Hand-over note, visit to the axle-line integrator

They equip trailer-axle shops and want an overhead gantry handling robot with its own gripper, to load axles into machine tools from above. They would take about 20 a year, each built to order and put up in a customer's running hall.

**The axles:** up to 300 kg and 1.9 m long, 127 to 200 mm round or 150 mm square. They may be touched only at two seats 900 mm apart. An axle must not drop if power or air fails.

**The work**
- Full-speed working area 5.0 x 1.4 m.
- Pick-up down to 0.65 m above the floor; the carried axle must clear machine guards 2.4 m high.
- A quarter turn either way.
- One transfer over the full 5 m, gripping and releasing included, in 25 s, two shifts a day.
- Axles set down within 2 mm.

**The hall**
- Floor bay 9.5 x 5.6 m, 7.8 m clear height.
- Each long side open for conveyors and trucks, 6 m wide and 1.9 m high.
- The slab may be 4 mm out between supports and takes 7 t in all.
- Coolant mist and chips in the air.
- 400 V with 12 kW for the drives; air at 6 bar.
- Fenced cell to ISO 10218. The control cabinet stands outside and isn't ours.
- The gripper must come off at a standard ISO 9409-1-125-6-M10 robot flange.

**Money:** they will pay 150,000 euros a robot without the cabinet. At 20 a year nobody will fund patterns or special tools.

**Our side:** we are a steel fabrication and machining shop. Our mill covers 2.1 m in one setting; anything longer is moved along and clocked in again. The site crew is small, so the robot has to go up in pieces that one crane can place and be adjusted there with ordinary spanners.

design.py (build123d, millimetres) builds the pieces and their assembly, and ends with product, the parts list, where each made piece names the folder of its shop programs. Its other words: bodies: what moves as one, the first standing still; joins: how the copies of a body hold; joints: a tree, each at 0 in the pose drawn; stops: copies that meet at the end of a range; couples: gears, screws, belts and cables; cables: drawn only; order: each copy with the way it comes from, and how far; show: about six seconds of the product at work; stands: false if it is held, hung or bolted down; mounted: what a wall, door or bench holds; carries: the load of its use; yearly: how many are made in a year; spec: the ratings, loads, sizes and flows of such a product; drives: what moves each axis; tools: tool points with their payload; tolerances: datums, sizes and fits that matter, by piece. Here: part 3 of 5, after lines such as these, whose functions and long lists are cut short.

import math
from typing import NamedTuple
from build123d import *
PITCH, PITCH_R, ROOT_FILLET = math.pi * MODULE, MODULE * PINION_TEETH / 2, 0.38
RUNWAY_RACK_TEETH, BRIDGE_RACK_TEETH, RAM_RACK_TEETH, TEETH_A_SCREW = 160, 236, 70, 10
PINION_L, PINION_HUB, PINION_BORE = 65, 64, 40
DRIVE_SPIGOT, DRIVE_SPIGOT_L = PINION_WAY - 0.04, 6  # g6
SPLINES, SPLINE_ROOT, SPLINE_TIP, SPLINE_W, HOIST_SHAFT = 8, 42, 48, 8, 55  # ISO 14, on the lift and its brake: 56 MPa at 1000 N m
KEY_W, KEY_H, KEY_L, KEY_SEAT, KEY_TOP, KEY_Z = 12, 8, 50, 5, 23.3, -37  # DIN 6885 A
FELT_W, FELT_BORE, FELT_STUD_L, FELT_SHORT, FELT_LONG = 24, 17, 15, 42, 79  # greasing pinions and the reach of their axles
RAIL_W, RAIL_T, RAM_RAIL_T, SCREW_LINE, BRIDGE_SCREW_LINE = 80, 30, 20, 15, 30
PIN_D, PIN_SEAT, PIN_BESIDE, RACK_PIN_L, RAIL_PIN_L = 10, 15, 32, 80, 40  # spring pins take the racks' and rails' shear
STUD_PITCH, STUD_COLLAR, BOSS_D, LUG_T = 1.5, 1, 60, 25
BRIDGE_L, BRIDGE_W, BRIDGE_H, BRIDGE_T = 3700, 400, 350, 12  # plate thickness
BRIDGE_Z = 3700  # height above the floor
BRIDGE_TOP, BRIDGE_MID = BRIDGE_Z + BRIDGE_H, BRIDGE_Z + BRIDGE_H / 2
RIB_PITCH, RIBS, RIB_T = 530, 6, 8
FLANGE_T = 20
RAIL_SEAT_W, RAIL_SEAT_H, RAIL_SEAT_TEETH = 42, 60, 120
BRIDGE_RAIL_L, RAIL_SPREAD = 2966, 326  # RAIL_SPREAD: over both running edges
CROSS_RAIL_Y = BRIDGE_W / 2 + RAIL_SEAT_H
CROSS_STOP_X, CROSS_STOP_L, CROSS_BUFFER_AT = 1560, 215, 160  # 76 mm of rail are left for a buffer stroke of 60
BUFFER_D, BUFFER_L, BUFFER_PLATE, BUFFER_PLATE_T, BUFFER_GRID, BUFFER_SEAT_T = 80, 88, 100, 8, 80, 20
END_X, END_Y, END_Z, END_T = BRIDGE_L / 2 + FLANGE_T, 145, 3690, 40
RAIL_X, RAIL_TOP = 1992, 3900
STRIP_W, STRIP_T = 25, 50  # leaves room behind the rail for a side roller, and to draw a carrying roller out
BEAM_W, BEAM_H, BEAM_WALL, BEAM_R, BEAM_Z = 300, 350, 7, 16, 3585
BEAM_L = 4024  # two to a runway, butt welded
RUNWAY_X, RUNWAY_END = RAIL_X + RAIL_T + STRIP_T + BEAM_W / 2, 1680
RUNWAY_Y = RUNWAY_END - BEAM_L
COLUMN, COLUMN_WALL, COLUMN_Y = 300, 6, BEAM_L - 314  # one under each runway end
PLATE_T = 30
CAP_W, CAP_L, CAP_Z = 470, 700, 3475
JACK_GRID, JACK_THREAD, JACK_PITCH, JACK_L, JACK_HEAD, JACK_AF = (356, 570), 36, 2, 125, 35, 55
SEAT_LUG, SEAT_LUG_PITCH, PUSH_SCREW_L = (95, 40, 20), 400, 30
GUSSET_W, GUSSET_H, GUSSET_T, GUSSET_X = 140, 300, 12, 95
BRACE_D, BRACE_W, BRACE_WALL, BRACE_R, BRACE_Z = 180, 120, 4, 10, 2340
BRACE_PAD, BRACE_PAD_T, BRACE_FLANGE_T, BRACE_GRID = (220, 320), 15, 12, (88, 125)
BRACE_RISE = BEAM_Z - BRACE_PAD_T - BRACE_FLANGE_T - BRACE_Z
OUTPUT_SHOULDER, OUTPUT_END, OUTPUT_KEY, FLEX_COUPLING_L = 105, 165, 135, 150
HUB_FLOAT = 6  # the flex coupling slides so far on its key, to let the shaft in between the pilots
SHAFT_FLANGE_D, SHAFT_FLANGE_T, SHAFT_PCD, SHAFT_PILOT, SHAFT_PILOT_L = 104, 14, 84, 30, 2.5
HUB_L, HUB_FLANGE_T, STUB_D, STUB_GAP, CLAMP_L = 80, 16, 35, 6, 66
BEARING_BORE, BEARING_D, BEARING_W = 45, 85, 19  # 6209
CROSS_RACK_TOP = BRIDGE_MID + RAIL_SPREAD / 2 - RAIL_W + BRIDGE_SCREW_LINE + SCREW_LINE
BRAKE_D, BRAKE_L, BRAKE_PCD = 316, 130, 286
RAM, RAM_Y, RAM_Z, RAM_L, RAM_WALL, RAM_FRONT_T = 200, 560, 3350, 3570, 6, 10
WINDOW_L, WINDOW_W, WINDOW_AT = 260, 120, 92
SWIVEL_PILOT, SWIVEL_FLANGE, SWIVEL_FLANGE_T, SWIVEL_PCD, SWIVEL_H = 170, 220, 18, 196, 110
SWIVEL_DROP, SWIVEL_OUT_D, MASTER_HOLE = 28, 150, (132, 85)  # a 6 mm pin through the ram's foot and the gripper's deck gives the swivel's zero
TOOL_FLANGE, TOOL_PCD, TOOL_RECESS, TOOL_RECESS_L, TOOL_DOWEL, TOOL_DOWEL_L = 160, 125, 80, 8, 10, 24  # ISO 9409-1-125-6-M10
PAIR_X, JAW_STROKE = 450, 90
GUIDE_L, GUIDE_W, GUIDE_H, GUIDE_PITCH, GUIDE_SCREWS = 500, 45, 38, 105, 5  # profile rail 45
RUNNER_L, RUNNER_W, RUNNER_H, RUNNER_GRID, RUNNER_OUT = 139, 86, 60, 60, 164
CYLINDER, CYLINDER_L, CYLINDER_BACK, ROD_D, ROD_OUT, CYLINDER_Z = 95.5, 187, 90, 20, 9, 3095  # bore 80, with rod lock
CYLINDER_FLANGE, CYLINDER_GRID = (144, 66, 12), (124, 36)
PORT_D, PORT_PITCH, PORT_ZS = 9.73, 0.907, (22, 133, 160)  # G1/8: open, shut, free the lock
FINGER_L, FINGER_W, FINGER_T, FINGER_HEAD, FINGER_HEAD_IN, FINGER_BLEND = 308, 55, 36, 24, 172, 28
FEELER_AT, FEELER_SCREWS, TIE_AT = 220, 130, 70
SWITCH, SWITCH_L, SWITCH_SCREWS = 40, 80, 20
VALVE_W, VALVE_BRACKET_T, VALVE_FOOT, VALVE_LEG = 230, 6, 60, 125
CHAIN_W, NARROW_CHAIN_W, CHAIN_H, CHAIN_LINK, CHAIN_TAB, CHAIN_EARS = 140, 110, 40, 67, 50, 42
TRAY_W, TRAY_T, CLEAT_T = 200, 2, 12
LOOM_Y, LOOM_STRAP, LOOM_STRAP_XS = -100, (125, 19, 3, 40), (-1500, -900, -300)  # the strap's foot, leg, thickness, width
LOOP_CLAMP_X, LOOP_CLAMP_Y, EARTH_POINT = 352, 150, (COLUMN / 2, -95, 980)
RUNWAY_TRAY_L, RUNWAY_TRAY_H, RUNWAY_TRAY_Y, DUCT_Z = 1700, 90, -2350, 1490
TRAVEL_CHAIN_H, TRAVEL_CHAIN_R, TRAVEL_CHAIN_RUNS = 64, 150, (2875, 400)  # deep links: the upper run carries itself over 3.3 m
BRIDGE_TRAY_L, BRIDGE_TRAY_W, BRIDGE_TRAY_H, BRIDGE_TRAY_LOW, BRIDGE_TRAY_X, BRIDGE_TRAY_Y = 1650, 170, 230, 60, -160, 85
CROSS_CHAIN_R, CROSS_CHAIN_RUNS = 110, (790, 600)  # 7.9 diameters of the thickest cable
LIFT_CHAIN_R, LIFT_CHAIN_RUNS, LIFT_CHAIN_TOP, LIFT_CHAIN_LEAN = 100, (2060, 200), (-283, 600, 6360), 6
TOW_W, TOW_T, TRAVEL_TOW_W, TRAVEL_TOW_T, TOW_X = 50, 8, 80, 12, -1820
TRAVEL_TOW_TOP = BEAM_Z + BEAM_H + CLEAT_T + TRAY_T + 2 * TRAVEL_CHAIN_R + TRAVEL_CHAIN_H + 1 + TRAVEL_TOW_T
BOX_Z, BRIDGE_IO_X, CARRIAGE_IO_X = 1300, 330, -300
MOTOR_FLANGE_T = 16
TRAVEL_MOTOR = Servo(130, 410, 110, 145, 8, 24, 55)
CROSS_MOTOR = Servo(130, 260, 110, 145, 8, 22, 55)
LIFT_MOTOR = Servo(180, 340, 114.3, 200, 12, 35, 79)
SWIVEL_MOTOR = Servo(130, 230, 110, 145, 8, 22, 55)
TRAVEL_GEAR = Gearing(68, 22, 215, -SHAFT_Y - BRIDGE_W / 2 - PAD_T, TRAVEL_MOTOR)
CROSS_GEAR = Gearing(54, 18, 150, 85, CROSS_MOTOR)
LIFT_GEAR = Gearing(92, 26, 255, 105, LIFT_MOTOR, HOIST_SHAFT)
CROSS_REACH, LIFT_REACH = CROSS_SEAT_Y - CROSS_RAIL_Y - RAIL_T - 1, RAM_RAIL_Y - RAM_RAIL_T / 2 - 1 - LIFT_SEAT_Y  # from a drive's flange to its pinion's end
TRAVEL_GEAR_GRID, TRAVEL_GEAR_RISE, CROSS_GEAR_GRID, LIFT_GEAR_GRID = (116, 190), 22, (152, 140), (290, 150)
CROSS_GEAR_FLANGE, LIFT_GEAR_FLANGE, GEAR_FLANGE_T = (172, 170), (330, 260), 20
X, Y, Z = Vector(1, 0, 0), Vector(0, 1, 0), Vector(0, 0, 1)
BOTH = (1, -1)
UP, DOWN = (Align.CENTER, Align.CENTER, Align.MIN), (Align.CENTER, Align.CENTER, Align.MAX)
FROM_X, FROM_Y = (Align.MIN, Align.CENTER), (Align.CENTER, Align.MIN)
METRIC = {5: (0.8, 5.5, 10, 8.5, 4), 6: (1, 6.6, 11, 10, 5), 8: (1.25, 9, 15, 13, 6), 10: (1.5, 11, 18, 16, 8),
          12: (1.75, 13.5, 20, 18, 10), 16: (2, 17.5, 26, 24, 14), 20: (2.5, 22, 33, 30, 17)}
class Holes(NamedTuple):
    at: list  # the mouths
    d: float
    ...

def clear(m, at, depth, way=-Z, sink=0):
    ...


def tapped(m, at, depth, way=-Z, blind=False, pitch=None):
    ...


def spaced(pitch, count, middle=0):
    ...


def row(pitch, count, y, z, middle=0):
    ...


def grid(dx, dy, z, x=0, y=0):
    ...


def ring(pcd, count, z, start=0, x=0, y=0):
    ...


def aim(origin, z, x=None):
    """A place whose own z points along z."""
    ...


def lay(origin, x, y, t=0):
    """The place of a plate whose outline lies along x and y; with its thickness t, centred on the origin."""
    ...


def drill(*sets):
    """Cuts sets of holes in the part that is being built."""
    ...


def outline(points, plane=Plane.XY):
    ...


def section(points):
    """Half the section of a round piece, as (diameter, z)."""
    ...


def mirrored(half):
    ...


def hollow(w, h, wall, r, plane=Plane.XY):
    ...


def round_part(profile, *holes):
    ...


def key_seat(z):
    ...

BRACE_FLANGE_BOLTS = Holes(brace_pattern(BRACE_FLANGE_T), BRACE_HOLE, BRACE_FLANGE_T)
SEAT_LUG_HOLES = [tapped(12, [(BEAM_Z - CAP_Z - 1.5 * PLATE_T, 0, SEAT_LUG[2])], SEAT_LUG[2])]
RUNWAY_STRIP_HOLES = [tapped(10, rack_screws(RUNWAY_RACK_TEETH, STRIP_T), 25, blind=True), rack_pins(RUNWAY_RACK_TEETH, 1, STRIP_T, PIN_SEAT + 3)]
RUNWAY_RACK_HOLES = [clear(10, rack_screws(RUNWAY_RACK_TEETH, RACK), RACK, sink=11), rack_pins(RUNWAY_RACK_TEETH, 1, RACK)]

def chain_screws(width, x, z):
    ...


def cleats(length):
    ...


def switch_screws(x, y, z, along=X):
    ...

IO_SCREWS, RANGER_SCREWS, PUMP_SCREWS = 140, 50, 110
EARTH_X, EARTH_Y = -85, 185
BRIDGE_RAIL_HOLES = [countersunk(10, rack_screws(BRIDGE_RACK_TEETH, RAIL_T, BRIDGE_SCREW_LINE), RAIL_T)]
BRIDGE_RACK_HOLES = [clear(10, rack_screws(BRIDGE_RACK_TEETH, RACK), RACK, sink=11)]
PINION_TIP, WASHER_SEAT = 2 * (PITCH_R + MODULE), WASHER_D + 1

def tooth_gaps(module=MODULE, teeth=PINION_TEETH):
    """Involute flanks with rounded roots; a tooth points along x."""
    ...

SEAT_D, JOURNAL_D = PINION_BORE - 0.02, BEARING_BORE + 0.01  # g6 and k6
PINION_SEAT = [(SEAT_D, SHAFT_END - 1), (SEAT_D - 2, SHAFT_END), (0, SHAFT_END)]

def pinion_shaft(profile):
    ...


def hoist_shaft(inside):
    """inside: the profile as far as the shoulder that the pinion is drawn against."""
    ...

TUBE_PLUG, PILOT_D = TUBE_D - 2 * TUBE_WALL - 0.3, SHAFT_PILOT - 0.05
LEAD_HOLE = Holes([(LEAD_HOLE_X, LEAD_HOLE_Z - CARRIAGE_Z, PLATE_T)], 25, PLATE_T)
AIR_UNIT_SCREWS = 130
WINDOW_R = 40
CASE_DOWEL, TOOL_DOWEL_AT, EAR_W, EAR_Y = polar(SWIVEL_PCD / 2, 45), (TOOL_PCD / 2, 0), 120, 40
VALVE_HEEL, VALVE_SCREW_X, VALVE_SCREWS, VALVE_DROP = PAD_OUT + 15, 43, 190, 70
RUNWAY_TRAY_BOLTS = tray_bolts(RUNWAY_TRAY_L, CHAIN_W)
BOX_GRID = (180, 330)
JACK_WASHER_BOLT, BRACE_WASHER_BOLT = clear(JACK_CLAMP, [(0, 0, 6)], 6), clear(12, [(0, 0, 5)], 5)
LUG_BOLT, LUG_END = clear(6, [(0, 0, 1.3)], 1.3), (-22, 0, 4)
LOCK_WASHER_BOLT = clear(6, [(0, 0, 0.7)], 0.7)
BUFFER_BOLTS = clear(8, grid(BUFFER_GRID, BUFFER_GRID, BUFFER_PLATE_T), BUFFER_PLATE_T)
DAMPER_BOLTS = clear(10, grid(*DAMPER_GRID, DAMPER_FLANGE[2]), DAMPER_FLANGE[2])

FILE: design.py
# ======================================================================== Bought: motors, gearboxes, brake, couplings

def motor_bolts(m):
    return clear(m.screw, ring(m.pcd, 4, MOTOR_FLANGE_T, 45), MOTOR_FLANGE_T)


def motor_plugs(m, at_rear=False):
    """Where the power and the encoder cable leave their plugs."""
    if at_rear:
        return [(0, y, m.length + 50) for y in (-25, 25)]
    return [(m.frame / 2 + 24, y, m.length - drop) for y, drop in ((-16, 200), (16, 100))]


def rotor_profile(m, play=0):
    """Shaft, magnet stack, brake disc and encoder disc."""
    steps = [(0.5 * m.frame, 35, m.length - 115), (0.65 * m.frame, m.length - 95, m.length - 85), (44, m.length - 40, m.length - 36)]
    shaft = m.shaft + play / 10
    return [(0, -m.shaft_l), (shaft - 1, -m.shaft_l), (shaft, 0.5 - m.shaft_l),
            *[p for d, low, high in steps for p in ((shaft, low - play), (d + 2 * play, low - play), (d + 2 * play, high + play), (shaft, high + play))][:-1],
            (0, steps[-1][2] + play)]


def stator(m, plugs_at_rear=False):
    with BuildPart() as motor:
        with BuildSketch():
            Rectangle(m.frame, m.frame)
            Circle(m.pcd / 2 + 1.4 * m.screw, mode=Mode.INTERSECT)
        extrude(amount=m.length)
        chamfer(motor.edges().group_by(Axis.Z)[-1], 4)
        with BuildSketch(Plane.XY.offset(MOTOR_FLANGE_T)):
            with Locations(*ring(m.pcd + 56, 4, 0, 45)):
                RectangleRounded(44 + 1.5 * m.screw, 44 + 1.5 * m.screw, m.screw)  # flutes for the flange screws
            with PolarLocations(m.frame / 2, 4):
                with GridLocations(0, m.frame / 5, 1, 3):
                    Rectangle(3, 4)  # cooling grooves
        extrude(amount=m.length, mode=Mode.SUBTRACT)
        with BuildSketch(Plane.XY.offset(m.length - 70)):  # seam of the encoder cap
            Rectangle(m.frame + 2, m.frame + 2)
            Rectangle(m.frame - 4, m.frame - 4, mode=Mode.SUBTRACT)
        extrude(amount=2, mode=Mode.SUBTRACT)
        Cylinder(m.pilot / 2 - 0.02, 4, align=DOWN)
        for (x, y, z), d in zip(motor_plugs(m, plugs_at_rear), (30, 24)):
            with Locations((x, y, z)):
                Cylinder(d / 2, 60, align=DOWN if plugs_at_rear else UP)
            if not plugs_at_rear:
                with Locations((x - 6, y, z + 60)):
                    Box(46, d + 4, d + 4)
        revolve(section(rotor_profile(m, 1)), Axis.Z, mode=Mode.SUBTRACT)
        drill(motor_bolts(m))
    return motor.part


def make_travel_stator():
    return stator(TRAVEL_MOTOR)


def make_travel_rotor():
    return round_part(rotor_profile(TRAVEL_MOTOR))


def make_cross_stator():
    return stator(CROSS_MOTOR)


def make_cross_rotor():
    return round_part(rotor_profile(CROSS_MOTOR))


def make_lift_stator():
    return stator(LIFT_MOTOR)


def make_lift_rotor():
    return round_part(rotor_profile(LIFT_MOTOR))


def make_swivel_stator():
    return stator(SWIVEL_MOTOR, plugs_at_rear=True)


def make_swivel_rotor():
    return round_part(rotor_profile(SWIVEL_MOTOR))


# The right-angle gearboxes lie with the output along z and the motor along y, and the axes meet at the origin.

def clamp_hub(m, top):
    """The input's hub, which clamps the motor's shaft."""
    floor = top - m.shaft_l - 2
    return [(m.shaft + 22, floor - 6), (m.shaft + 22, top - 10), (m.shaft, top - 10), (m.shaft, floor), (0, floor)]


def gear_input(g):
    hub = clamp_hub(g.motor, g.top)
    return round_part([(0, 0.65 * g.wheel), (1.3 * g.pinion - 2, 0.65 * g.wheel), (2 * g.pinion - 2, g.wheel), (2 * g.pinion - 2, hub[0][1]), *hub])


def bevel_wheel(g):
    back = -g.pinion - 14
    return [(g.shaft, back), (2 * g.wheel, back), (2 * g.wheel, -g.pinion), (1.3 * g.wheel, -0.65 * g.pinion), (g.shaft, -0.65 * g.pinion)]


def motor_seat(g):
    return tapped(g.motor.screw, [(x, g.top, y) for x, y, _ in ring(g.motor.pcd, 4, 0, 45)], 2 * g.motor.screw + 2, -Y)


def gear_room(g, low, high):
    """Hollows the case that is being built for the wheel, both shafts and the motor's pilot."""
    hub_d, hub_z = clamp_hub(g.motor, g.top)[0]
    with Locations((0, 0, low)):
        Cylinder(g.shaft / 2 + 0.05, high - low, align=UP, mode=Mode.SUBTRACT)
    with Locations((0, 0, -g.pinion - 15)):
        Cylinder(g.wheel + 3, 2 * g.pinion + 18, align=UP, mode=Mode.SUBTRACT)
    with Locations(aim((0, g.top, 0), Y)):
        for d, depth in ((2 * g.pinion - 1.9, g.top), (hub_d + 24, g.top - hub_z + 1), (g.motor.pilot, 6)):
            Cylinder(d / 2, depth, align=DOWN, mode=Mode.SUBTRACT)
    drill(motor_seat(g))


TRAVEL_GEAR_FRONT, TRAVEL_GEAR_LOW = 80, 92
TRAVEL_GEARBOX_BOLTS = clear(12, [(-TRAVEL_GEAR_FRONT, y, z) for z, y, _ in grid(*TRAVEL_GEAR_GRID, 0, y=TRAVEL_GEAR_RISE)],
                             TRAVEL_GEAR_FRONT + TRAVEL_GEAR.face, X, sink=TRAVEL_GEAR_FRONT + TRAVEL_GEAR.face - 140)


def make_travel_gearbox():
    g, width = TRAVEL_GEAR, 145
    with BuildPart() as case:
        extrude(outline([(-TRAVEL_GEAR_FRONT, -84), (10 - TRAVEL_GEAR_FRONT, -TRAVEL_GEAR_LOW), (g.face, -TRAVEL_GEAR_LOW), (g.face, 140), (72, 165), (72, g.top),
                         (-72, g.top), (-72, 150), (-TRAVEL_GEAR_FRONT, 140)]), width / 2, both=True)
        with Locations((g.face - 8, TRAVEL_GEAR_RISE)):
            Box(16, 250, width + 16)  # foot
        Cylinder(58, width + 10)  # bearing caps
        with Locations(*ring(98, 6, 0)):
            Cylinder(5, width + 18)
        with Locations((-TRAVEL_GEAR_FRONT, 60)):
            Box(2, 45, 60)  # rating plate
        for s in BOTH:  # cast pockets
            for corners in ([(-62, 62), (-22, 112), (-62, 112)], [(100, 62), (100, 112), (60, 112)]):
                extrude(outline(corners, Plane.XY.offset(s * width / 2)), 3, both=True, mode=Mode.SUBTRACT)
        gear_room(g, -width, width)
        drill(TRAVEL_GEARBOX_BOLTS)
    return case.part


def make_travel_output():
    end = [(BEARING_BORE, OUTPUT_SHOULDER - HUB_FLOAT), (SEAT_D, OUTPUT_SHOULDER - HUB_FLOAT), (SEAT_D, OUTPUT_END - 1), (SEAT_D - 2, OUTPUT_END), (0, OUTPUT_END)]
    with BuildPart() as shaft:
        revolve(section([(d, -z) for d, z in reversed(end)] + bevel_wheel(TRAVEL_GEAR) + end), Axis.Z)
        for s in BOTH:
            extrude(key_seat(s * OUTPUT_KEY), KEY_H, X, mode=Mode.SUBTRACT)
    return shaft.part


def make_travel_input():
    return gear_input(TRAVEL_GEAR)

CROSS_GEARBOX_BOLTS = clear(10, grid(*CROSS_GEAR_GRID, CROSS_GEAR.face - GEAR_FLANGE_T), GEAR_FLANGE_T, Z)
LIFT_GEARBOX_BOLTS = clear(12, grid(*LIFT_GEAR_GRID, LIFT_GEAR.face - GEAR_FLANGE_T), GEAR_FLANGE_T, Z)


def flanged_gearbox(g, width, back, flange, bolts, ribs=()):
    with BuildPart() as case:
        with BuildSketch(Plane.XY.offset(-back)):
            RectangleRounded(width, width + 20, 14)
        extrude(amount=back + g.face)
        chamfer(case.edges().group_by(Axis.Z)[0], 8)
        with BuildSketch(Plane.XY.offset(g.face)):
            RectangleRounded(*flange, 8)
        extrude(amount=-GEAR_FLANGE_T)
        for y in ribs:
            rib = mirrored([(width / 2 - 10, -20), (flange[0] / 2 - 4, g.face - GEAR_FLANGE_T)])
            extrude(outline(rib, Plane.XZ.offset(y)), 6, both=True)
        with Locations((0, 0, g.face)):
            Cylinder(DRIVE_SPIGOT / 2, DRIVE_SPIGOT_L, align=UP)
        chamfer(case.edges().group_by(Axis.Z)[-1], 1)
        with Locations(aim((0, g.top, 0), Y)):
            Cylinder(0.42 * g.motor.frame, g.top, align=DOWN)
            Box(g.motor.frame, g.motor.frame, 0.4 * g.motor.frame, align=DOWN)
        with Locations((0, 0, -back)):  # rear bearing cover
            Cylinder(0.35 * width, 5, align=DOWN)
        with Locations((0, 0, -back - 5)):
            Cylinder(0.26 * width, 7, align=UP, mode=Mode.SUBTRACT)
            Cylinder(0.15 * width, 7, align=UP)
        gear_room(g, 12 - back, g.face + DRIVE_SPIGOT_L)
        drill(bolts)
    return case.part


def gear_output(g, back, reach):
    """The shaft and its wheel inside the case, in the pinion's coordinates."""
    return [(d, z - g.face - reach) for d, z in [(0, 13 - back), (g.shaft, 13 - back), *bevel_wheel(g)]]


CROSS_GEAR_BACK, LIFT_GEAR_BACK = 70, 92


def make_cross_gearbox():
    return flanged_gearbox(CROSS_GEAR, 130, CROSS_GEAR_BACK, CROSS_GEAR_FLANGE, CROSS_GEARBOX_BOLTS)


def make_cross_output():
    return pinion_shaft(gear_output(CROSS_GEAR, CROSS_GEAR_BACK, CROSS_REACH) + [(CROSS_GEAR.shaft, -PINION_L), (SEAT_D, -PINION_L), *PINION_SEAT])


def make_cross_input():
    return gear_input(CROSS_GEAR)


def make_lift_gearbox():
    return flanged_gearbox(LIFT_GEAR, 220, LIFT_GEAR_BACK, LIFT_GEAR_FLANGE, LIFT_GEARBOX_BOLTS, ribs=(-105, -20, 105))


def make_lift_output():
    return hoist_shaft(gear_output(LIFT_GEAR, LIFT_GEAR_BACK, LIFT_REACH))


def make_lift_input():
    return gear_input(LIFT_GEAR)


SWIVEL_CASE_BOLTS = clear(10, ring(SWIVEL_PCD, 8, -SWIVEL_FLANGE_T, 22.5), SWIVEL_FLANGE_T, Z, sink=8)
SWIVEL_MOTOR_SEAT = tapped(SWIVEL_MOTOR.screw, ring(SWIVEL_MOTOR.pcd, 4, SWIVEL_H, 45), 18)
SWIVEL_OUTPUT_THREADS = tapped(10, ring(TOOL_PCD, 6, -SWIVEL_DROP, 30), 20, Z)
DOWEL_SLIP, DOWEL_OUT = TOOL_DOWEL + 0.03, 10
SWIVEL_CARRIER, SWIVEL_SUN = 40, 24


def make_swivel_case():
    pilot, room = SWIVEL_PILOT - 0.1, SWIVEL_OUT_D + 0.1
    return round_part([(room, -SWIVEL_FLANGE_T), (SWIVEL_FLANGE, -SWIVEL_FLANGE_T), (SWIVEL_FLANGE, 0), (pilot, 0), (pilot, SWIVEL_H - 1), (pilot - 2, SWIVEL_H),
                       (SWIVEL_MOTOR.pilot, SWIVEL_H), (SWIVEL_MOTOR.pilot, SWIVEL_CARRIER + 6), (SWIVEL_SUN + 0.1, SWIVEL_CARRIER + 6),
                       (SWIVEL_SUN + 0.1, SWIVEL_CARRIER + 0.5), (room, SWIVEL_CARRIER + 0.5)], SWIVEL_CASE_BOLTS, SWIVEL_MOTOR_SEAT,
                      Holes([(*CASE_DOWEL, 0)], DOWEL_SLIP, DOWEL_OUT + 2))


def make_swivel_output():
    face, neck = -SWIVEL_DROP, -SWIVEL_FLANGE_T - 1
    return round_part([(0, face + TOOL_RECESS_L), (TOOL_RECESS, face + TOOL_RECESS_L), (TOOL_RECESS, face + 0.5), (TOOL_RECESS + 1, face), (TOOL_FLANGE, face), (TOOL_FLANGE, neck),
                       (SWIVEL_OUT_D, neck), (SWIVEL_OUT_D, SWIVEL_CARRIER), (SWIVEL_SUN + 2, SWIVEL_CARRIER), (SWIVEL_SUN + 2, 9), (0, 9)],
                      SWIVEL_OUTPUT_THREADS, Holes([(*TOOL_DOWEL_AT, face)], DOWEL_SLIP, DOWEL_OUT + 2, Z))


def make_swivel_input():
    hub = clamp_hub(SWIVEL_MOTOR, SWIVEL_H)
    return round_part([(0, 10), (SWIVEL_SUN, 10), (SWIVEL_SUN, hub[0][1]), *hub])


SAFETY_BRAKE_BOLTS = clear(12, ring(BRAKE_PCD, 6, -BRAKE_L, 30), BRAKE_L, Z, sink=10)
BRAKE_DISC_D, BRAKE_DISC_Z, BRAKE_DISC_T, BRAKE_SHAFT_END = 250, -38, 14, -100


def make_safety_brake():  # its flange on z = 0; springs press the armature on the disc, a coil frees it
    bore, room, near, far = HOIST_SHAFT + 0.1, BRAKE_DISC_D + 4, BRAKE_DISC_Z + 0.2, BRAKE_DISC_Z - BRAKE_DISC_T - 0.2
    with BuildPart() as brake:
        revolve(section([(bore, DRIVE_SPIGOT_L), (DRIVE_SPIGOT - 2, DRIVE_SPIGOT_L), (DRIVE_SPIGOT, DRIVE_SPIGOT_L - 1), (DRIVE_SPIGOT, 0),
                         (BRAKE_D, 0), (BRAKE_D, -66), (BRAKE_D - 6, -66), (BRAKE_D - 6, -69), (BRAKE_D, -69),
                         (BRAKE_D, 3 - BRAKE_L), (BRAKE_D - 6, -BRAKE_L), (190, -BRAKE_L), (186, 3 - BRAKE_L), (104, 3 - BRAKE_L), (104, 45 - BRAKE_L), (bore, 45 - BRAKE_L),
                         (bore, far), (room, far), (room, near), (bore, near)]), Axis.Z)
        with Locations((0, 0, 22 - BRAKE_L)):
            with PolarLocations(BRAKE_D / 2 + 4, 1, -118):
                Box(20, 44, 40)  # release monitoring switch
            with PolarLocations(BRAKE_D / 2 + 2, 1, 58):
                Box(14, 40, 24)  # terminal block
        drill(SAFETY_BRAKE_BOLTS)
    return brake.part


def make_brake_shaft():
    far = BRAKE_DISC_Z - BRAKE_DISC_T
    inside = [(0, BRAKE_SHAFT_END), (HOIST_SHAFT, BRAKE_SHAFT_END), (HOIST_SHAFT, far), (BRAKE_DISC_D, far), (BRAKE_DISC_D, BRAKE_DISC_Z), (HOIST_SHAFT, BRAKE_DISC_Z)]
    return hoist_shaft([(d, z - LIFT_REACH) for d, z in inside])


FLEX_COUPLING_THREADS = tapped(8, ring(SHAFT_PCD, 6, FLEX_COUPLING_L), 20)


def make_flex_coupling():
    end, depth = FLEX_COUPLING_L, OUTPUT_END - OUTPUT_SHOULDER + HUB_FLOAT
    with BuildPart() as coupling:
        revolve(section([(PINION_BORE, 0), (66, 0), (66, 24), (88, 30), (98, 42), (98, 58), (90, 60), (90, 64), (98, 66), (98, 80), (88, 92), (68, 96), (68, 112),
                         (96, 118), (SHAFT_FLANGE_D, 124), (SHAFT_FLANGE_D, end), (PILOT_D, end), (PILOT_D, end + SHAFT_PILOT_L), (0, end + SHAFT_PILOT_L),
                         (0, depth), (PINION_BORE, depth)]), Axis.Z)
        Box(KEY_TOP, KEY_W, depth, align=(*FROM_X, Align.MIN), mode=Mode.SUBTRACT)
        drill(FLEX_COUPLING_THREADS)
    return coupling.part


def make_clamp_coupling():
    half = [(STUB_D, CLAMP_L / 2), (70, CLAMP_L / 2), (70, 20), (82, 20), (82, 12), (62, 12), (62, 5), (82, 5)]
    with BuildPart() as coupling:
        revolve(section(half + [(d, -z) for d, z in reversed(half)]), Axis.Z)
        with Locations(*ring(70, 6, 0, 30)):
            Cylinder(5, 50)  # bolts of the disc packs
        with Locations((0, 0, CLAMP_L / 2), (0, 0, -CLAMP_L / 2)):
            Box(41, 2, 24, align=(*FROM_X, Align.CENTER), mode=Mode.SUBTRACT)  # slits of the clamp hubs
    return coupling.part


# ======================================================================== Bought: gripper guides and air parts

def guide_section(play=0):
    w, waist, h = GUIDE_W / 2 + play, 16.5 + play, GUIDE_H
    return outline(mirrored([(w, 0), (w, 0.35 * h), (waist, 0.5 * h), (waist, 0.66 * h), (w, 0.8 * h), (w, h - 2 + play), (w - 2, h + play)]), Plane.YZ)


JAW_RAIL_BOLTS = clear(12, row(GUIDE_PITCH, GUIDE_SCREWS, 0, GUIDE_H), GUIDE_H, sink=17)
JAW_RUNNER_THREADS = tapped(10, grid(RUNNER_GRID, RUNNER_GRID, RUNNER_H), 17)


def make_jaw_rail():
    with BuildPart() as rail:
        extrude(guide_section(), GUIDE_L / 2, both=True)
        drill(JAW_RAIL_BOLTS)
    return rail.part


def make_jaw_runner():
    with BuildPart() as runner:
        with Locations((0, 0, 10)):
            Box(97, RUNNER_W, RUNNER_H - 10, align=UP)
            Box(RUNNER_L, RUNNER_W - 3, RUNNER_H - 13, align=UP)  # end caps and seals
        with Locations(aim((RUNNER_L / 2, 0, RUNNER_H - 11), X)):
            Cylinder(4, 10, align=UP)  # grease nipple
        extrude(guide_section(0.08), RUNNER_L, both=True, mode=Mode.SUBTRACT)
        drill(JAW_RUNNER_THREADS)
    return runner.part


CYLINDER_BOLTS = clear(8, grid(*CYLINDER_GRID, -CYLINDER_FLANGE[2]), CYLINDER_FLANGE[2], Z, sink=5)
CYLINDER_PORTS = tapped(PORT_D, [(0, -CYLINDER / 2, z) for z in PORT_ZS], 7, Y, pitch=PORT_PITCH)
STROKE_SENSOR_X, STROKE_SENSOR_Z, STROKE_SENSOR_SCREWS = 30, 78, 84
CYLINDER_THREADS = tapped(5, [(x, -CYLINDER / 2, z) for x, z, _ in grid(2 * STROKE_SENSOR_X, STROKE_SENSOR_SCREWS, 0, y=STROKE_SENSOR_Z)], 11, Y)
ROD_THREAD = tapped(12, [(0, 0, CYLINDER_L + ROD_OUT)], 22)
PISTON_D, PISTON_T, CYLINDER_CAP, ROD_LOCK_L = 80, 18, 24, 42


def make_cylinder():  # springs in its nose clamp the rod unless air frees them
    with BuildPart() as body:
        with BuildSketch():
            RectangleRounded(CYLINDER, CYLINDER, 7.5)
        extrude(amount=CYLINDER_L)
        extrude(hollow(CYLINDER + 2, CYLINDER + 2, 2, 8.5, Plane.XY.offset(CYLINDER_L - ROD_LOCK_L)), 1, mode=Mode.SUBTRACT)  # seam of the lock
        Box(*CYLINDER_FLANGE, align=DOWN)
        with Locations((0, 0, CYLINDER_CAP)):
            Cylinder(PISTON_D / 2, PISTON_T + JAW_STROKE, align=UP, mode=Mode.SUBTRACT)
            Cylinder(ROD_D / 2 + 0.05, CYLINDER_L, align=UP, mode=Mode.SUBTRACT)
        drill(CYLINDER_BOLTS, CYLINDER_PORTS, CYLINDER_THREADS)
    return body.part


def make_piston_rod():
    low, high, end = CYLINDER_CAP, CYLINDER_CAP + PISTON_T, CYLINDER_L + ROD_OUT
    return round_part([(0, low), (PISTON_D - 0.1, low), (PISTON_D - 0.1, high), (ROD_D, high), (ROD_D, end), (0, end)], ROD_THREAD)


CHECK_VALVE_MOUTH, CHECK_VALVE_TEE, CHECK_VALVE_PILOT = (24, 0, 16), (15, 0, 16), (0, 0, 29)


def make_check_valve():
    with BuildPart() as valve:
        revolve(section([(0, -6), (PORT_D, -6), (PORT_D, 0), (14, 0), (14, 26), (8, 26), (8, 32), (0, 32)]), Axis.Z)
        with Locations(aim(CHECK_VALVE_MOUTH, X)):
            Cylinder(6, CHECK_VALVE_MOUTH[0], align=DOWN)
    return valve.part


def make_air_elbow():
    with BuildPart() as elbow:
        revolve(section([(0, -6), (PORT_D, -6), (PORT_D, 0), (14, 0), (14, 23), (0, 23)]), Axis.Z)
        with Locations(aim(CHECK_VALVE_MOUTH, X)):
            Cylinder(6, CHECK_VALVE_MOUTH[0], align=DOWN)
    return elbow.part


STROKE_SENSOR_BOLTS, STROKE_SENSOR_PLUG = clear(5, row(STROKE_SENSOR_SCREWS, 2, 0, 16), 16), (0, 0, 26)
PRESSURE_SWITCH_L = 50


def make_stroke_sensor():
    with BuildPart() as sensor:
        Box(JAW_STROKE + 14, 16, STROKE_SENSOR_BOLTS.depth, align=UP)
        Cylinder(5, STROKE_SENSOR_PLUG[2], align=UP)  # M8 plug
        drill(STROKE_SENSOR_BOLTS)
    return sensor.part


def make_pressure_switch():
    return round_part([(0, -6), (PORT_D, -6), (PORT_D, 0), (22, 0), (22, 34), (14, 34), (14, PRESSURE_SWITCH_L), (0, PRESSURE_SWITCH_L)])


GAUGE_PORT = tapped(PORT_D, [(100, 70, 22)], 8, -Y, pitch=PORT_PITCH)
VALVE_TERMINAL_BOLTS = clear(6, row(VALVE_SCREWS, 2, 0, 10), 10)


def make_valve_terminal():
    with BuildPart() as terminal:
        with Locations((0, 15)):
            Box(VALVE_W, 140, 10, align=UP)
            Box(170, 140, 24, align=UP)  # manifold
            with GridLocations(40, 0, 4, 1):
                Box(30, 160, 44, align=UP)  # valves
        with Locations(aim(GAUGE_PORT.at[0], Y)):
            Box(30, 24, 30, align=DOWN)  # end block of the supply gallery
        drill(VALVE_TERMINAL_BOLTS, GAUGE_PORT)
    return terminal.part


AIR_UNIT_BOLTS = clear(6, row(AIR_UNIT_SCREWS, 2, 0, 10), 10)


def make_air_unit():
    with BuildPart() as unit:
        Box(150, 50, 10, align=UP)
        Box(60, 70, 90, align=UP)
        with Locations(aim((0, 0, 58), X)):
            Cylinder(26, 110)  # bowl and knob
        with Locations(aim((0, 0, 58), Y)):
            Cylinder(28, 80, align=UP)  # gauge
        drill(AIR_UNIT_BOLTS)
    return unit.part


# ======================================================================== Bought: greasing

FELT_INLET = (22, 0, 9)
PUMP_BOLTS = clear(6, row(PUMP_SCREWS, 2, 0, 11), 11)
PUMP_OUTLETS, PUMP_PLUG = row(96, 2, 0, 30), (0, -55, 30)


def felt_axle(reach):
    """Hollow; grease enters through the fitting at its foot."""
    with BuildPart() as axle:
        revolve(section([(0, -FELT_STUD_L), (10, -FELT_STUD_L), (10, 0), (26, 0), (26, reach - FELT_W - 0.2), (FELT_BORE - 0.1, reach - FELT_W - 0.2),
                         (FELT_BORE - 0.1, reach + 0.2), (26, reach + 0.2), (26, reach + 0.8), (0, reach + 0.8)]), Axis.Z)
        with Locations(aim(FELT_INLET, X)):
            Cylinder(4.5, FELT_INLET[0], align=DOWN)
    return axle.part


def make_short_felt_axle():
    return felt_axle(FELT_SHORT)


def make_long_felt_axle():
    return felt_axle(FELT_LONG)


def make_felt_pinion():
    with BuildPart() as pinion:
        with BuildSketch():
            Circle(PINION_TIP / 2)
            Circle(FELT_BORE / 2, mode=Mode.SUBTRACT)
            add(tooth_gaps(), mode=Mode.SUBTRACT)
        extrude(amount=FELT_W, dir=-Z)
    return pinion.part


def make_grease_pump():
    with BuildPart() as pump:
        Box(130, 70, PUMP_BOLTS.depth, align=UP)
        Box(84, 70, 45, align=UP)
        Cylinder(33, 100, align=UP)  # cartridge
        with Locations(aim((0, 0, PUMP_PLUG[2]), X)):
            Cylinder(5, 2 * PUMP_OUTLETS[1][0])  # the two outlets
        with Locations(aim(PUMP_PLUG, Y)):
            Cylinder(7, 22, align=UP)  # M12 plug
        drill(PUMP_BOLTS)
    return pump.part


# ======================================================================== Bought: chains, boxes, sensors

CHAIN_TAB_T = 4


def chain_bolts(width):
    return clear(6, chain_screws(width, CHAIN_TAB / 2, CHAIN_TAB_T), CHAIN_TAB_T)


def energy_chain(width, r, runs, height=CHAIN_H, flush=False):
    """From the end bracket at the origin along x, round the bend and back; flush: the far bracket is no wider than the links."""
    bend_x, bend_z, far = CHAIN_TAB + runs[0], r + height / 2, width - CHAIN_EARS * flush

    def band(h):
        with BuildSketch(Plane.XZ) as side:
            with Locations((bend_x, bend_z)):
                Circle(r + h / 2)
                Circle(r - h / 2, mode=Mode.SUBTRACT)
                Rectangle(2 * r, 4 * r, align=FROM_X, mode=Mode.INTERSECT)
            for run, z in zip(runs, (bend_z - r, bend_z + r)):
                with Locations((bend_x - run / 2, z)):
                    Rectangle(run, h)
        return side.sketch

    in_bend = round(math.pi * r / CHAIN_LINK)
    links = [Pos(bend_x - CHAIN_LINK * (k + 0.5), 0, z) for run, z in zip(runs, (bend_z - r, bend_z + r)) for k in range(int(run // CHAIN_LINK))]
    links += [Pos(bend_x, 0, bend_z) * Rot(0, 180 * (k + 0.5) / in_bend, 0) * Pos(0, 0, r) for k in range(in_bend)]
    with BuildPart() as chain:
        extrude(band(height), width / 2, both=True)
        extrude(band(height - 2 * CHAIN_TAB_T), width / 2 - 7, both=True, mode=Mode.SUBTRACT)
        with Locations(*links):
            Box(16, width - 36, height + 10, mode=Mode.SUBTRACT)  # gaps between the crossbars
        with Locations((CHAIN_TAB / 2, 0, 0)):
            Box(CHAIN_TAB, width + CHAIN_EARS, CHAIN_TAB_T, align=UP)
        with Locations((bend_x - runs[1] - CHAIN_TAB / 2, 0, 2 * bend_z)):
            Box(CHAIN_TAB, far + CHAIN_EARS, CHAIN_TAB_T, align=DOWN)
        with Locations(Pos(10, 0), Pos(bend_x - runs[1] - CHAIN_TAB + 10, 0, 2 * bend_z) * Rot(180, 0, 0)):
            with GridLocations(0, 11, 1, (width - 10) // 11):
                Box(16, 7, 13, align=UP)  # combs: each line is tied to a tooth at both ends
        drill(chain_bolts(width), clear(6, chain_screws(far, bend_x - runs[1] - CHAIN_TAB / 2, 2 * bend_z), CHAIN_TAB_T))
    return chain.part


CLAMP_H = 34


def clamp_bolts(width):
    return clear(6, chain_screws(width, 0, CLAMP_H), CLAMP_H)


def cable_clamp(width):
    """Both bars are drawn as one piece, without their rubber lining"""
    with BuildPart() as clamp:
        Box(25, width + CHAIN_EARS, CLAMP_H, align=UP)
        with Locations((0, 0, CHAIN_H / 2)):
            Box(25, width - 16, 17, mode=Mode.SUBTRACT)
        drill(clamp_bolts(width))
    return clamp.part


def make_wide_cable_clamp():
    return cable_clamp(CHAIN_W)


def make_narrow_cable_clamp():
    return cable_clamp(NARROW_CHAIN_W)


def make_travel_chain():
    return energy_chain(CHAIN_W, TRAVEL_CHAIN_R, TRAVEL_CHAIN_RUNS, TRAVEL_CHAIN_H)


def make_cross_chain():
    return energy_chain(NARROW_CHAIN_W, CROSS_CHAIN_R, CROSS_CHAIN_RUNS, flush=True)


def make_lift_chain():
    return energy_chain(NARROW_CHAIN_W, LIFT_CHAIN_R, LIFT_CHAIN_RUNS)


def make_window_grommet():
    with BuildPart() as grommet:
        extrude(hollow(WINDOW_L + 10, WINDOW_W + 10, 8, WINDOW_R + 5), RAM_WALL / 2 + 2, both=True)
        extrude(hollow(WINDOW_L + 12, WINDOW_W + 12, 6, WINDOW_R + 6), RAM_WALL / 2, both=True, mode=Mode.SUBTRACT)
    return grommet.part


def make_lead_grommet():
    bore, neck, lip = LEAD_HOLE.d - 3, LEAD_HOLE.d, LEAD_HOLE.d + 4
    return round_part([(bore, 1.5), (lip, 1.5), (lip, 0), (neck, 0), (neck, -PLATE_T), (neck + 1, -PLATE_T), (neck - 1, -PLATE_T - 1.5), (bore, -PLATE_T - 1.5)])


SWITCH_BOLTS = clear(6, switch_screws(0, 0, SWITCH), SWITCH, sink=9)
SWITCH_PLUG = (-SWITCH_L / 2 - 20, 0, SWITCH / 2)


def make_limit_switch():  # its head at +x can be turned to look ahead or up; M12 plug at -x
    with BuildPart() as switch:
        Box(SWITCH_L, SWITCH, SWITCH, align=UP)
        chamfer(switch.edges().filter_by(Axis.X), 2)
        with Locations(aim(SWITCH_PLUG, X)):
            Cylinder(7, 20, align=UP)
        drill(SWITCH_BOLTS)
    return switch.part


def make_jaw_sensor():
    return make_limit_switch()


FEELER_L, FEELER_T = 170, 18
PART_SENSOR_BOLTS = clear(5, row(FEELER_SCREWS, 2, 0, FEELER_T), FEELER_T)


def make_part_sensor():
    with BuildPart() as sensor:
        Box(FEELER_L, 28, FEELER_T, align=UP)
        chamfer(sensor.edges().group_by(Axis.Z)[-1], 2)
        with Locations(aim((-35, 0, FEELER_T / 2), Y)):
            Cylinder(6, 34)  # lenses
        drill(PART_SENSOR_BOLTS)
    return sensor.part


def make_cable_tie():  # round a finger and its sensor's lead
    x, y, lead = FINGER_W / 2, FINGER_T / 2, FINGER_W / 2 + FEELER_T / 2 + 3
    with BuildPart() as tie:
        with BuildSketch():
            bundle = add(outline([(-x, -y), (x, -y), (lead, -2), (lead, 2), (x, y), (-x, y)]))
            offset(amount=1.3)
            with Locations((lead + 2.5, 0)):
                Rectangle(5, 8)
            add(bundle, mode=Mode.SUBTRACT)
        extrude(amount=4.8, dir=Z)
    return tie.part


RANGER_BOLTS = clear(5, row(RANGER_SCREWS, 2, 0, 32), 32, sink=12)


def make_ranger():
    with BuildPart() as sensor:
        with BuildSketch():
            RectangleRounded(80, 66, 10)
        extrude(amount=32)
        with Locations(aim((40, 0, 16), X)):
            Cylinder(7, 20, align=UP)  # M12 plug
        drill(RANGER_BOLTS)
    return sensor.part


IO_BOX_BOLTS = clear(6, row(IO_SCREWS, 2, 0, 31), 31)
IO_PORTS = [(x, y, 50) for x in spaced(30, 4) for y in (-14, 14)]


def make_io_box():
    with BuildPart() as box:
        with BuildSketch():
            RectangleRounded(160, 60, 8)
        extrude(amount=31)
        with Locations(*IO_PORTS):
            Cylinder(7.5, 20, align=DOWN)  # keyed M12 plugs
        drill(IO_BOX_BOLTS)
    return box.part


CONNECTOR_BOX_BOLTS = clear(8, grid(*BOX_GRID, 8), 8)
BOX_TERMINALS = (0, 60, 18)


def make_connector_box():
    with BuildPart() as box:
        Box(210, 360, 8, align=UP)
        with BuildSketch():
            RectangleRounded(210, 300, 10)
        extrude(amount=110)
        with Locations((0, 0, 8)):
            Box(204, 294, 99, align=UP, mode=Mode.SUBTRACT)
        with Locations(*row(52, 3, -165, 60)):
            Box(44, 30, 84)  # keyed sockets for the cabinet's cables
        with Locations((0, 60, 110)):
            Cylinder(15, 22, align=UP)
        with Locations((0, 60, 132)):
            Cylinder(20, 14, align=UP)  # stop button
        with Locations((0, 150, BOX_TERMINALS[2])):
            Box(130, 10, 18, mode=Mode.SUBTRACT)  # cable entry frame
        with Locations(BOX_TERMINALS):
            Box(150, 40, 24, align=(Align.CENTER, Align.MAX, Align.CENTER))  # terminals and air coupling
        drill(CONNECTOR_BOX_BOLTS)
    return box.part


# ======================================================================== Layout, in the order of assembly

PLACES, BODIES, JOINS, JOINTS, COUPLES, STOPS, DRIVES = {}, {}, [], [], [], [], []
FLIP, SIDES = Rot(180, 0, 0), ("right", "left")


def spot(place, point):
    return (place * Pos(point)).position


def along(place, way):
    return spot(place, way) - place.position


def xyz(v):
    return [round(c, 4) + 0 for c in v]


class Bench:
    """Places copies on a link and keeps the steps in which they go on."""

    def __init__(self, body):
        self.body, self.steps = body, []

    def unit(self, parts, way, travel):
        """parts: (piece, place), with the body as a third item if it is not the bench's."""
        names = []
        for piece, place, *body in parts:
            PLACES.setdefault(piece, []).append(place)
            names.append(f"{piece}-{len(PLACES[piece])}")
            BODIES.setdefault(body[0] if body else self.body, []).append(names[-1])
        self.steps.append({"put": names, "from": xyz(way), "travel": travel} if self.steps else {"put": names})
        return names

    def put(self, piece, place, way=Z, travel=60, on=(), how="weld"):
        """way: the side that it comes from, in its own coordinates."""
        name, = self.unit([(piece, place)], along(place, way), travel)
        JOINS.extend([name, other, how] for other in on)
        return name

    def screw(self, place, holes, length):
        m = next(m for m, sizes in METRIC.items() if sizes[1] == holes.d)
        seat = holes.way * (holes.sink[1] if holes.sink else 0)
        return self.unit([(f"Screw M{m}x{length}", place * aim(Vector(p) + seat, -holes.way)) for p in holes.at],
                         along(place, -holes.way), length + round(seat.length) + 2)

    def screw_singly(self, place, holes, length):
        """Screws round a tube: each is brought in from the side."""
        for x, y, z in holes.at:
            self.screw(place, holes._replace(at=[(x, y, z)]), length)
            step = self.steps[-1]
            step["path"] = [xyz(Vector(step.pop("from")) * step.pop("travel")), xyz(along(place, X) * math.copysign(400, x))]

    def countersunk(self, piece, place, holes):
        self.put(piece, place)
        self.unit([(piece + " screw", place * Pos(p)) for p in holes.at], along(place, Z), 50)

    def pin(self, piece, seat, holes, through, depth=PIN_SEAT - 0.5):
        """Drives spring pins through rack and rail into their seat."""
        place = place_of(seat)
        pins = self.unit([(piece, place * Pos(Vector(p) - Z * depth)) for p in holes.at], along(place, Z), RACK_PIN_L + 10)
        JOINS.extend([name, other, "press"] for name in pins for other in (seat, *[nearest(bar, name) for bar in through]))

    def earth(self, place, length, way=Z):
        lug = self.put("Earth lug", place, way)
        self.bolt("Lock washer", place * Pos(0, 0, LUG_BOLT.depth), LOCK_WASHER_BOLT, length, travel=10)
        return lug

    def bolt(self, piece, place, holes, length, way=Z, travel=60):
        name = self.put(piece, place, way, travel)
        self.screw(place, holes, length)
        return name

    def mount(self, name, bench, way, travel, **how):
        self.steps += [{"group": name, "steps": bench.steps}, {"put": ["@" + name], **(how or {"from": xyz(way), "travel": travel})}]


def hinge(name, on, place):
    JOINTS.append({"name": name, "type": "hinge", "on": on, "moves": name, "at": xyz(place.position), "axis": xyz(along(place, Z))})


def slide(name, on, moves, at, axis, low, high):
    """low and high: the travel to each end, and the two copies that meet there."""
    JOINTS.append({"name": name, "type": "slide", "on": on, "moves": moves, "at": xyz(at), "axis": xyz(axis), "range": [low[0], high[0]]})
    STOPS.extend({"joint": name, "at": end, "between": pair} for end, *pair in (low, high))


def roller(bench, piece, place, rail, axis):
    """Without a rail, the roller stands free."""
    body = f"{piece.lower()} {len(PLACES.get(piece, [])) + 1}"
    stud, tyre = bench.unit([(piece + " stud", place), (piece, place, body)], along(place, Z), 55)
    if piece != "Track roller":
        nut, travel = {"Side roller": ("Stud nut", 16), "Face roller": ("Face nut", 20), "Setting roller": ("Big nut", 100)}[piece]
        bench.put(nut, place * Pos(0, 0, -LUG_T) * FLIP, travel=travel)
    hinge(body, bench.body, place * Pos(0, 0, 10))
    if rail:
        COUPLES.append({"follows": body, "drive": axis, "friction": True, "between": [tyre, rail]})


def place_of(copy):
    piece, _, number = copy.rpartition("-")
    return PLACES[piece][int(number) - 1]


def nearest(piece, copy):
    gaps = [(place.position - place_of(copy).position).length for place in PLACES[piece]]
    return f"{piece}-{gaps.index(min(gaps)) + 1}"


def in_mesh(end, axis, rack_copy):
    """The place of a pinion with a tooth in the rack's nearest gap."""
    place = place_of(rack_copy)
    run = (Vector(end) - place.position).dot(along(place, X))
    turn = (round(run / PITCH) * PITCH - run) / PITCH_R
    return aim(end, axis, along(place, Vector(math.sin(turn), -math.cos(turn), 0)))


def rolls_on(rack_copy, pinion, body, about, axis):
    run = {"travel": Y, "cross": X, "lift": -Z}[axis]  # of the pinion along its rack
    sense = round(run.cross(along(place_of(rack_copy), -Y)).dot(about))
    COUPLES.append({"follows": body, "drive": axis, "ratio": sense * math.degrees(1 / PITCH_R), "between": [pinion, rack_copy]})


def fit_felt(bench, axle, place, reach, rack_copy, axis):
    body, out = f"felt pinion {len(PLACES.get('Felt pinion', [])) + 1}", along(place, Z)
    _, felt = bench.unit([(axle, place), ("Felt pinion", in_mesh(spot(place, (0, 0, reach)), out, rack_copy), body)], out, FELT_STUD_L + 5)
    hinge(body, bench.body, place * Pos(0, 0, reach - FELT_W / 2))
    rolls_on(rack_copy, felt, body, out, axis)


def fit_pinion(bench, place, body, rack_copy, axis, about=None):
    out = along(place, Z)
    if axis != "lift":
        bench.unit([("Key", place * Pos(0, 0, KEY_Z), body)], along(place, X), 10)
    pinion, = bench.unit([("Hoist pinion" if axis == "lift" else "Pinion", place, body)], out, PINION_L)
    bench.unit([("End washer", place, body)], out, 15)
    bench.unit([("End screw", place, body)], out, 30)
    rolls_on(rack_copy, pinion, body, about or out, axis)


def fit_motor(bench, axis, place, motor, ratio, output_joint, rated, speed):
    name, rotor_body = axis.capitalize(), axis + " rotor"
    parts = bench.unit([(name + " stator", place), (name + " rotor", place, rotor_body)], Z, motor.shaft_l + 10)
    bench.screw(place, motor_bolts(motor), 30 if motor.screw == 8 else 40)
    JOINS.append([parts[1], name + " input-1", "clamp"])
    hinge(rotor_body, bench.body, place)
    COUPLES.append({"follows": rotor_body, "drive": output_joint, "ratio": ratio, "between": [name + " input-1", name + " output-1"], "unit": True})
    DRIVES.append({"joint": axis, "by": parts, "rated": rated, "peak": 2 * rated, "speed": speed, "brake": True})


def fit_buffer(bench, place):
    plate, buffer = bench.unit([("Buffer plate", place), ("Buffer", place)], along(place, Z), 20)
    JOINS.append([buffer, plate, "glue"])  # as sold
    bench.screw(place, BUFFER_BOLTS, 20)
    return buffer


def fit_damper(bench, place, sink=0):
    """sink: how far the body's rear end stands out under its flange."""
    damper, _ = bench.unit([("Lift buffer", place * Pos(0, 0, -sink)), ("Damper flange", place)], along(place, Z), sink + 80)
    bench.screw(place, DAMPER_BOLTS, 35)
    return damper


def fit_tray(bench, piece, place, bolts, chain=None, width=CHAIN_W, clamps=0):
    """A chain's fixed end, or cable clamps, share the tray's first screws."""
    bench.put(piece, place, travel=20)
    if alone := bolts.at[2 * (clamps + bool(chain)):]:
        bench.screw(place, bolts._replace(at=alone), 12)
    for x, _, z in bolts.at[:2 * clamps:2]:
        bench.bolt("Wide cable clamp", place * Pos(x, 0, z), clamp_bolts(width), 45, travel=100)
    if chain:
        bench.bolt(chain, place * Pos(0, 0, TRAY_T), chain_bolts(width), 16)


# All welds are MAG; runways, bridge, end carriages, carriage, ram and gripper frame are straightened and stress relieved before they are milled.
# ---- Columns and runways. In a runway's own coordinates the rail is on the -x side.
site = Bench("frame")
RUNWAYS = [aim((s * RUNWAY_X, RUNWAY_Y, 0), Z, X * s) for s in BOTH]
RUNWAY_TRAYS = [lay((-RUNWAY_X, RUNWAY_TRAY_Y + k * (RUNWAY_TRAY_L + 1), BEAM_Z + BEAM_H + CLEAT_T), Y, -X) for k in (0, 1, -1, -2)]
DUCT = lay((-RUNWAY_X - COLUMN / 2 - CLEAT_T, RUNWAY_Y - COLUMN_Y, DUCT_Z), Z, Y)
BOX_PLATE = lay((-RUNWAY_X - COLUMN / 2, RUNWAY_Y - COLUMN_Y, BOX_Z), -Y, Z)
STATIONS = [end * COLUMN_Y for end in BOTH]


def brace_pads(run, end):
    """The pad on an end column, and the one under the beam."""
    face = COLUMN_Y - COLUMN / 2
    return (run * lay((0, end * face, BRACE_Z), X * end, Z),
            run * lay((0, end * (face - BRACE_PAD_T - BRACE_FLANGE_T - BRACE_RISE), BEAM_Z), X, -Y))


def seat_lugs(place):
    return [place * aim((x, y, CAP_Z + PLATE_T), X * x, Z) for x, y, _ in grid(CAP_W - 2 * SEAT_LUG[2], SEAT_LUG_PITCH, 0)]

def erect_runway(side, run):
    jacks = grid(*JACK_GRID, BEAM_Z - PLATE_T - JACK_L)
    for k, y in enumerate(STATIONS):
        shop, place = Bench("frame"), run * Pos(0, y)
        foot = shop.put("Column foot", place)
        column = shop.put("Column", place * Pos(0, 0, PLATE_T), on=[foot])
        cap = shop.put("Column cap", place * Pos(0, 0, CAP_Z), on=[column])
        for plate, z, way in ((foot, PLATE_T, Z), (cap, CAP_Z, -Z)):
            for x, s, _ in grid(2 * GUSSET_X, 2, 0):
                shop.put("Column gusset", place * lay((x, s * COLUMN / 2, z), Y * s, way, GUSSET_T), X, on=[column, plate])
        shop.put("Brace pad", brace_pads(run, y / COLUMN_Y)[0], on=[column])
        for lug in seat_lugs(place):
            shop.put("Seat lug", lug, X, on=[cap])
        if side == "left" and y > 0:
            shop.put("Box plate", BOX_PLATE, on=[column])
            for x in cleats(RUNWAY_TRAY_L):
                shop.put("Tray cleat", DUCT * Pos(x, 0, -CLEAT_T), on=[column])
        for x, v, z in jacks:
            shop.put("Jack screw", place * Pos(x, v, z), -Z, JACK_L)
            shop.put("Jack nut", place * Pos(x, v, CAP_Z + PLATE_T) * Rot(0, 0, 30))
        site.mount(f"{side} column {k + 1}", shop, Z, 200)

    shop = Bench("frame")
    beams = []
    for end in BOTH:
        beams.append(shop.put("Runway beam", run * aim((0, end * BEAM_L / 2, BEAM_Z + BEAM_H / 2), Z, Y), on=beams))
    rail_line = run * lay((-BEAM_W / 2, 0, RAIL_TOP), Y, -Z)
    strips = []
    for end, beam in zip(BOTH, beams):
        shop.put("Beam end", run * lay((0, end * BEAM_L, BEAM_Z), X * -end, Z), on=[beam])
        inner, outer = (rail_line * Pos(end * k * RUNWAY_RACK_TEETH * PITCH, 0) for k in (0.5, 1.5))
        strips.append(shop.put("Runway strip", inner, on=[beam, *strips[:1]]))
        strips.append(shop.put("Runway strip", outer, on=[beam, strips[-1]]))
        shop.put("Brace pad", brace_pads(run, end)[1], on=[beam])
    for y, beam in zip(STATIONS, beams):
        shop.put("Runway seat", run * Pos(0, y, BEAM_Z - PLATE_T), -Z, on=[beam])
    if side == "left":
        for cleat in [place * Pos(x, 0, -CLEAT_T) for place in RUNWAY_TRAYS for x in cleats(RUNWAY_TRAY_L)]:
            shop.put("Tray cleat", cleat, on=[beams[cleat.position.Y > RUNWAY_Y]])
    for x in spaced(RUNWAY_RACK_TEETH * PITCH, 4):
        shop.put("Runway rail", rail_line * Pos(x, 0, STRIP_T))
        shop.bolt("Runway rack", rail_line * Pos(x, 0, STRIP_T + RAIL_T), RUNWAY_RACK_HOLES[0], 80)
    for strip in strips:
        shop.pin("Rack pin", strip, RUNWAY_STRIP_HOLES[1], ["Runway rail", "Runway rack"])
    site.mount(side + " runway", shop, Z, 200)

    for y in STATIONS:
        for lug in seat_lugs(run * Pos(0, y)):
            site.put("Push screw", lug * Pos(*SEAT_LUG_HOLES[0].at), travel=PUSH_SCREW_L + 2)
        for p in jacks:
            site.bolt("Jack washer", run * Pos(0, y) * Pos(p) * FLIP, JACK_WASHER_BOLT, 160, travel=10)
    for k, end in enumerate(BOTH):
        shop = Bench("frame")
        flanges = [pad * Pos(0, 0, BRACE_PAD_T) for pad in brace_pads(run, end)]
        low, high = (spot(flange, (0, 0, BRACE_FLANGE_T)) for flange in flanges)
        corner = along(run, Vector(0, end, 1).normalized())
        brace = shop.put("Brace", lay((low + high) / 2, (high - low).normalized(), corner))
        for flange in flanges:
            shop.put("Brace flange", flange, -Z, on=[brace])
        site.mount(f"{side} brace {k + 1}", shop, -corner, 200)
        for flange in flanges:
            site.unit([("Brace washer", flange * Pos(p)) for p in BRACE_FLANGE_BOLTS.at], along(flange, Z), 10)
            site.screw_singly(flange * Pos(0, 0, BRACE_WASHER_BOLT.depth), BRACE_WASHER_BOLT._replace(at=BRACE_FLANGE_BOLTS.at), 30)


for side, run in zip(SIDES, RUNWAYS):
    erect_runway(side, run)
for place, clamps in zip([DUCT, *RUNWAY_TRAYS[1:]], (2, 0, 3, 2)):
    fit_tray(site, "Runway tray", place, RUNWAY_TRAY_BOLTS, clamps=clamps)
fit_tray(site, "Runway tray", RUNWAY_TRAYS[0], RUNWAY_TRAY_BOLTS, "Travel chain")
CONNECTOR_BOX = BOX_PLATE * Pos(0, 0, BRACE_PAD_T)
site.bolt("Connector box", CONNECTOR_BOX, CONNECTOR_BOX_BOLTS, 20)
frame_earth = site.earth(place_of("Column-3") * aim(EARTH_POINT, X, -Z), 8)

# ---- Bridge
bridge = Bench("bridge")
BRIDGE_TRAY = lay((BRIDGE_TRAY_X, BRIDGE_TRAY_Y, BRIDGE_TOP), -X, -Y)
TRAVEL_TOW_Y = RUNWAY_TRAY_Y + TRAVEL_CHAIN_RUNS[0] - TRAVEL_CHAIN_RUNS[1] + CHAIN_TAB / 2
CROSS_TOW_X = BRIDGE_TRAY_X - CROSS_CHAIN_RUNS[0] + CROSS_CHAIN_RUNS[1] - CHAIN_TAB / 2
RAIL_SEATS = [lay((0, BRIDGE_W / 2, BRIDGE_MID + s * (RAIL_SPREAD / 2 - RAIL_W)), X * -s, Z * s) for s in BOTH]
CROSS_STOPS = [aim((s * (CROSS_STOP_X + BUFFER_SEAT_T), BRIDGE_W / 2, BRIDGE_MID), X * -s, Y) for s in BOTH]
ENDS = [lay((s * END_X, END_Y, END_Z), Y * s, Z) for s in BOTH]

floor = bridge.put("Bridge floor", Pos(0, 0, BRIDGE_Z))
back = bridge.put("Bridge back", lay((0, BRIDGE_W / 2, BRIDGE_MID), X, Z), Y, on=[floor])
ribs = [bridge.put("Bridge rib", lay((x, 0, BRIDGE_MID), Y, Z, RIB_T), Y, BRIDGE_H, on=[floor, back]) for x in spaced(RIB_PITCH, RIBS)]
front = bridge.put("Bridge front", lay((0, BRIDGE_T - BRIDGE_W / 2, BRIDGE_MID), X, Z), on=[floor, *ribs])
deck = bridge.put("Bridge deck", Pos(0, 0, BRIDGE_TOP - BRIDGE_T), on=[front, back])
for s, seat, stop in zip(BOTH, RAIL_SEATS, CROSS_STOPS):
    flange = bridge.put("Bridge flange", lay((s * (END_X - FLANGE_T / 2), END_Y, END_Z), Y, Z, FLANGE_T), Z * s, on=[floor, back, front, deck])
    for x in spaced(RAIL_SEAT_TEETH * PITCH, 2):
        bridge.put("Rail seat", seat * Pos(x, 0), on=[back])
    plate = bridge.put("Cross stop", stop, X, on=[back])
    bridge.put("Stop gusset", lay(stop.position, X * s, Y, GUSSET_T), Y, CROSS_STOP_L + 20, on=[back, plate, flange])
bridge.put("Gearbox pad", lay((0, -BRIDGE_W / 2, BRIDGE_MID), X, Z), on=[front])
for x in LOOM_STRAP_XS:
    bridge.put("Loom strap", aim((x, LOOM_Y + LOOM_STRAP[0] / 2, BRIDGE_TOP + LOOM_STRAP[1]), -Z, Y), -Z, on=[deck])
bridge.put("Travel tow arm", aim((TOW_X, TRAVEL_TOW_Y, TRAVEL_TOW_TOP), -Z, X), -Z, on=[deck])

bridge_earth = bridge.earth(aim((EARTH_X, EARTH_Y, BRIDGE_Z), -Z, X), 10)
bridge.put("Bridge rail", RAIL_SEATS[0] * Pos(0, 0, RAIL_SEAT_H))
bridge.bolt("Bridge rack", lay((0, CROSS_RAIL_Y + RAIL_T, CROSS_RACK_TOP), X, -Z), BRIDGE_RACK_HOLES[0], 80)
bridge.countersunk("Bridge rail", RAIL_SEATS[1] * Pos(0, 0, RAIL_SEAT_H), BRIDGE_RAIL_HOLES[0])
cross_buffers = [fit_buffer(bridge, stop * Pos(CROSS_BUFFER_AT, 0, BUFFER_SEAT_T)) for stop in CROSS_STOPS]


def runway_part(piece, s, y):
    """The length of rail or rack that lies at y on the right (s = 1) or left runway."""
    return f"{piece}-{math.floor(s * (y - RUNWAY_Y) / (RUNWAY_RACK_TEETH * PITCH)) + (3 if s > 0 else 7)}"
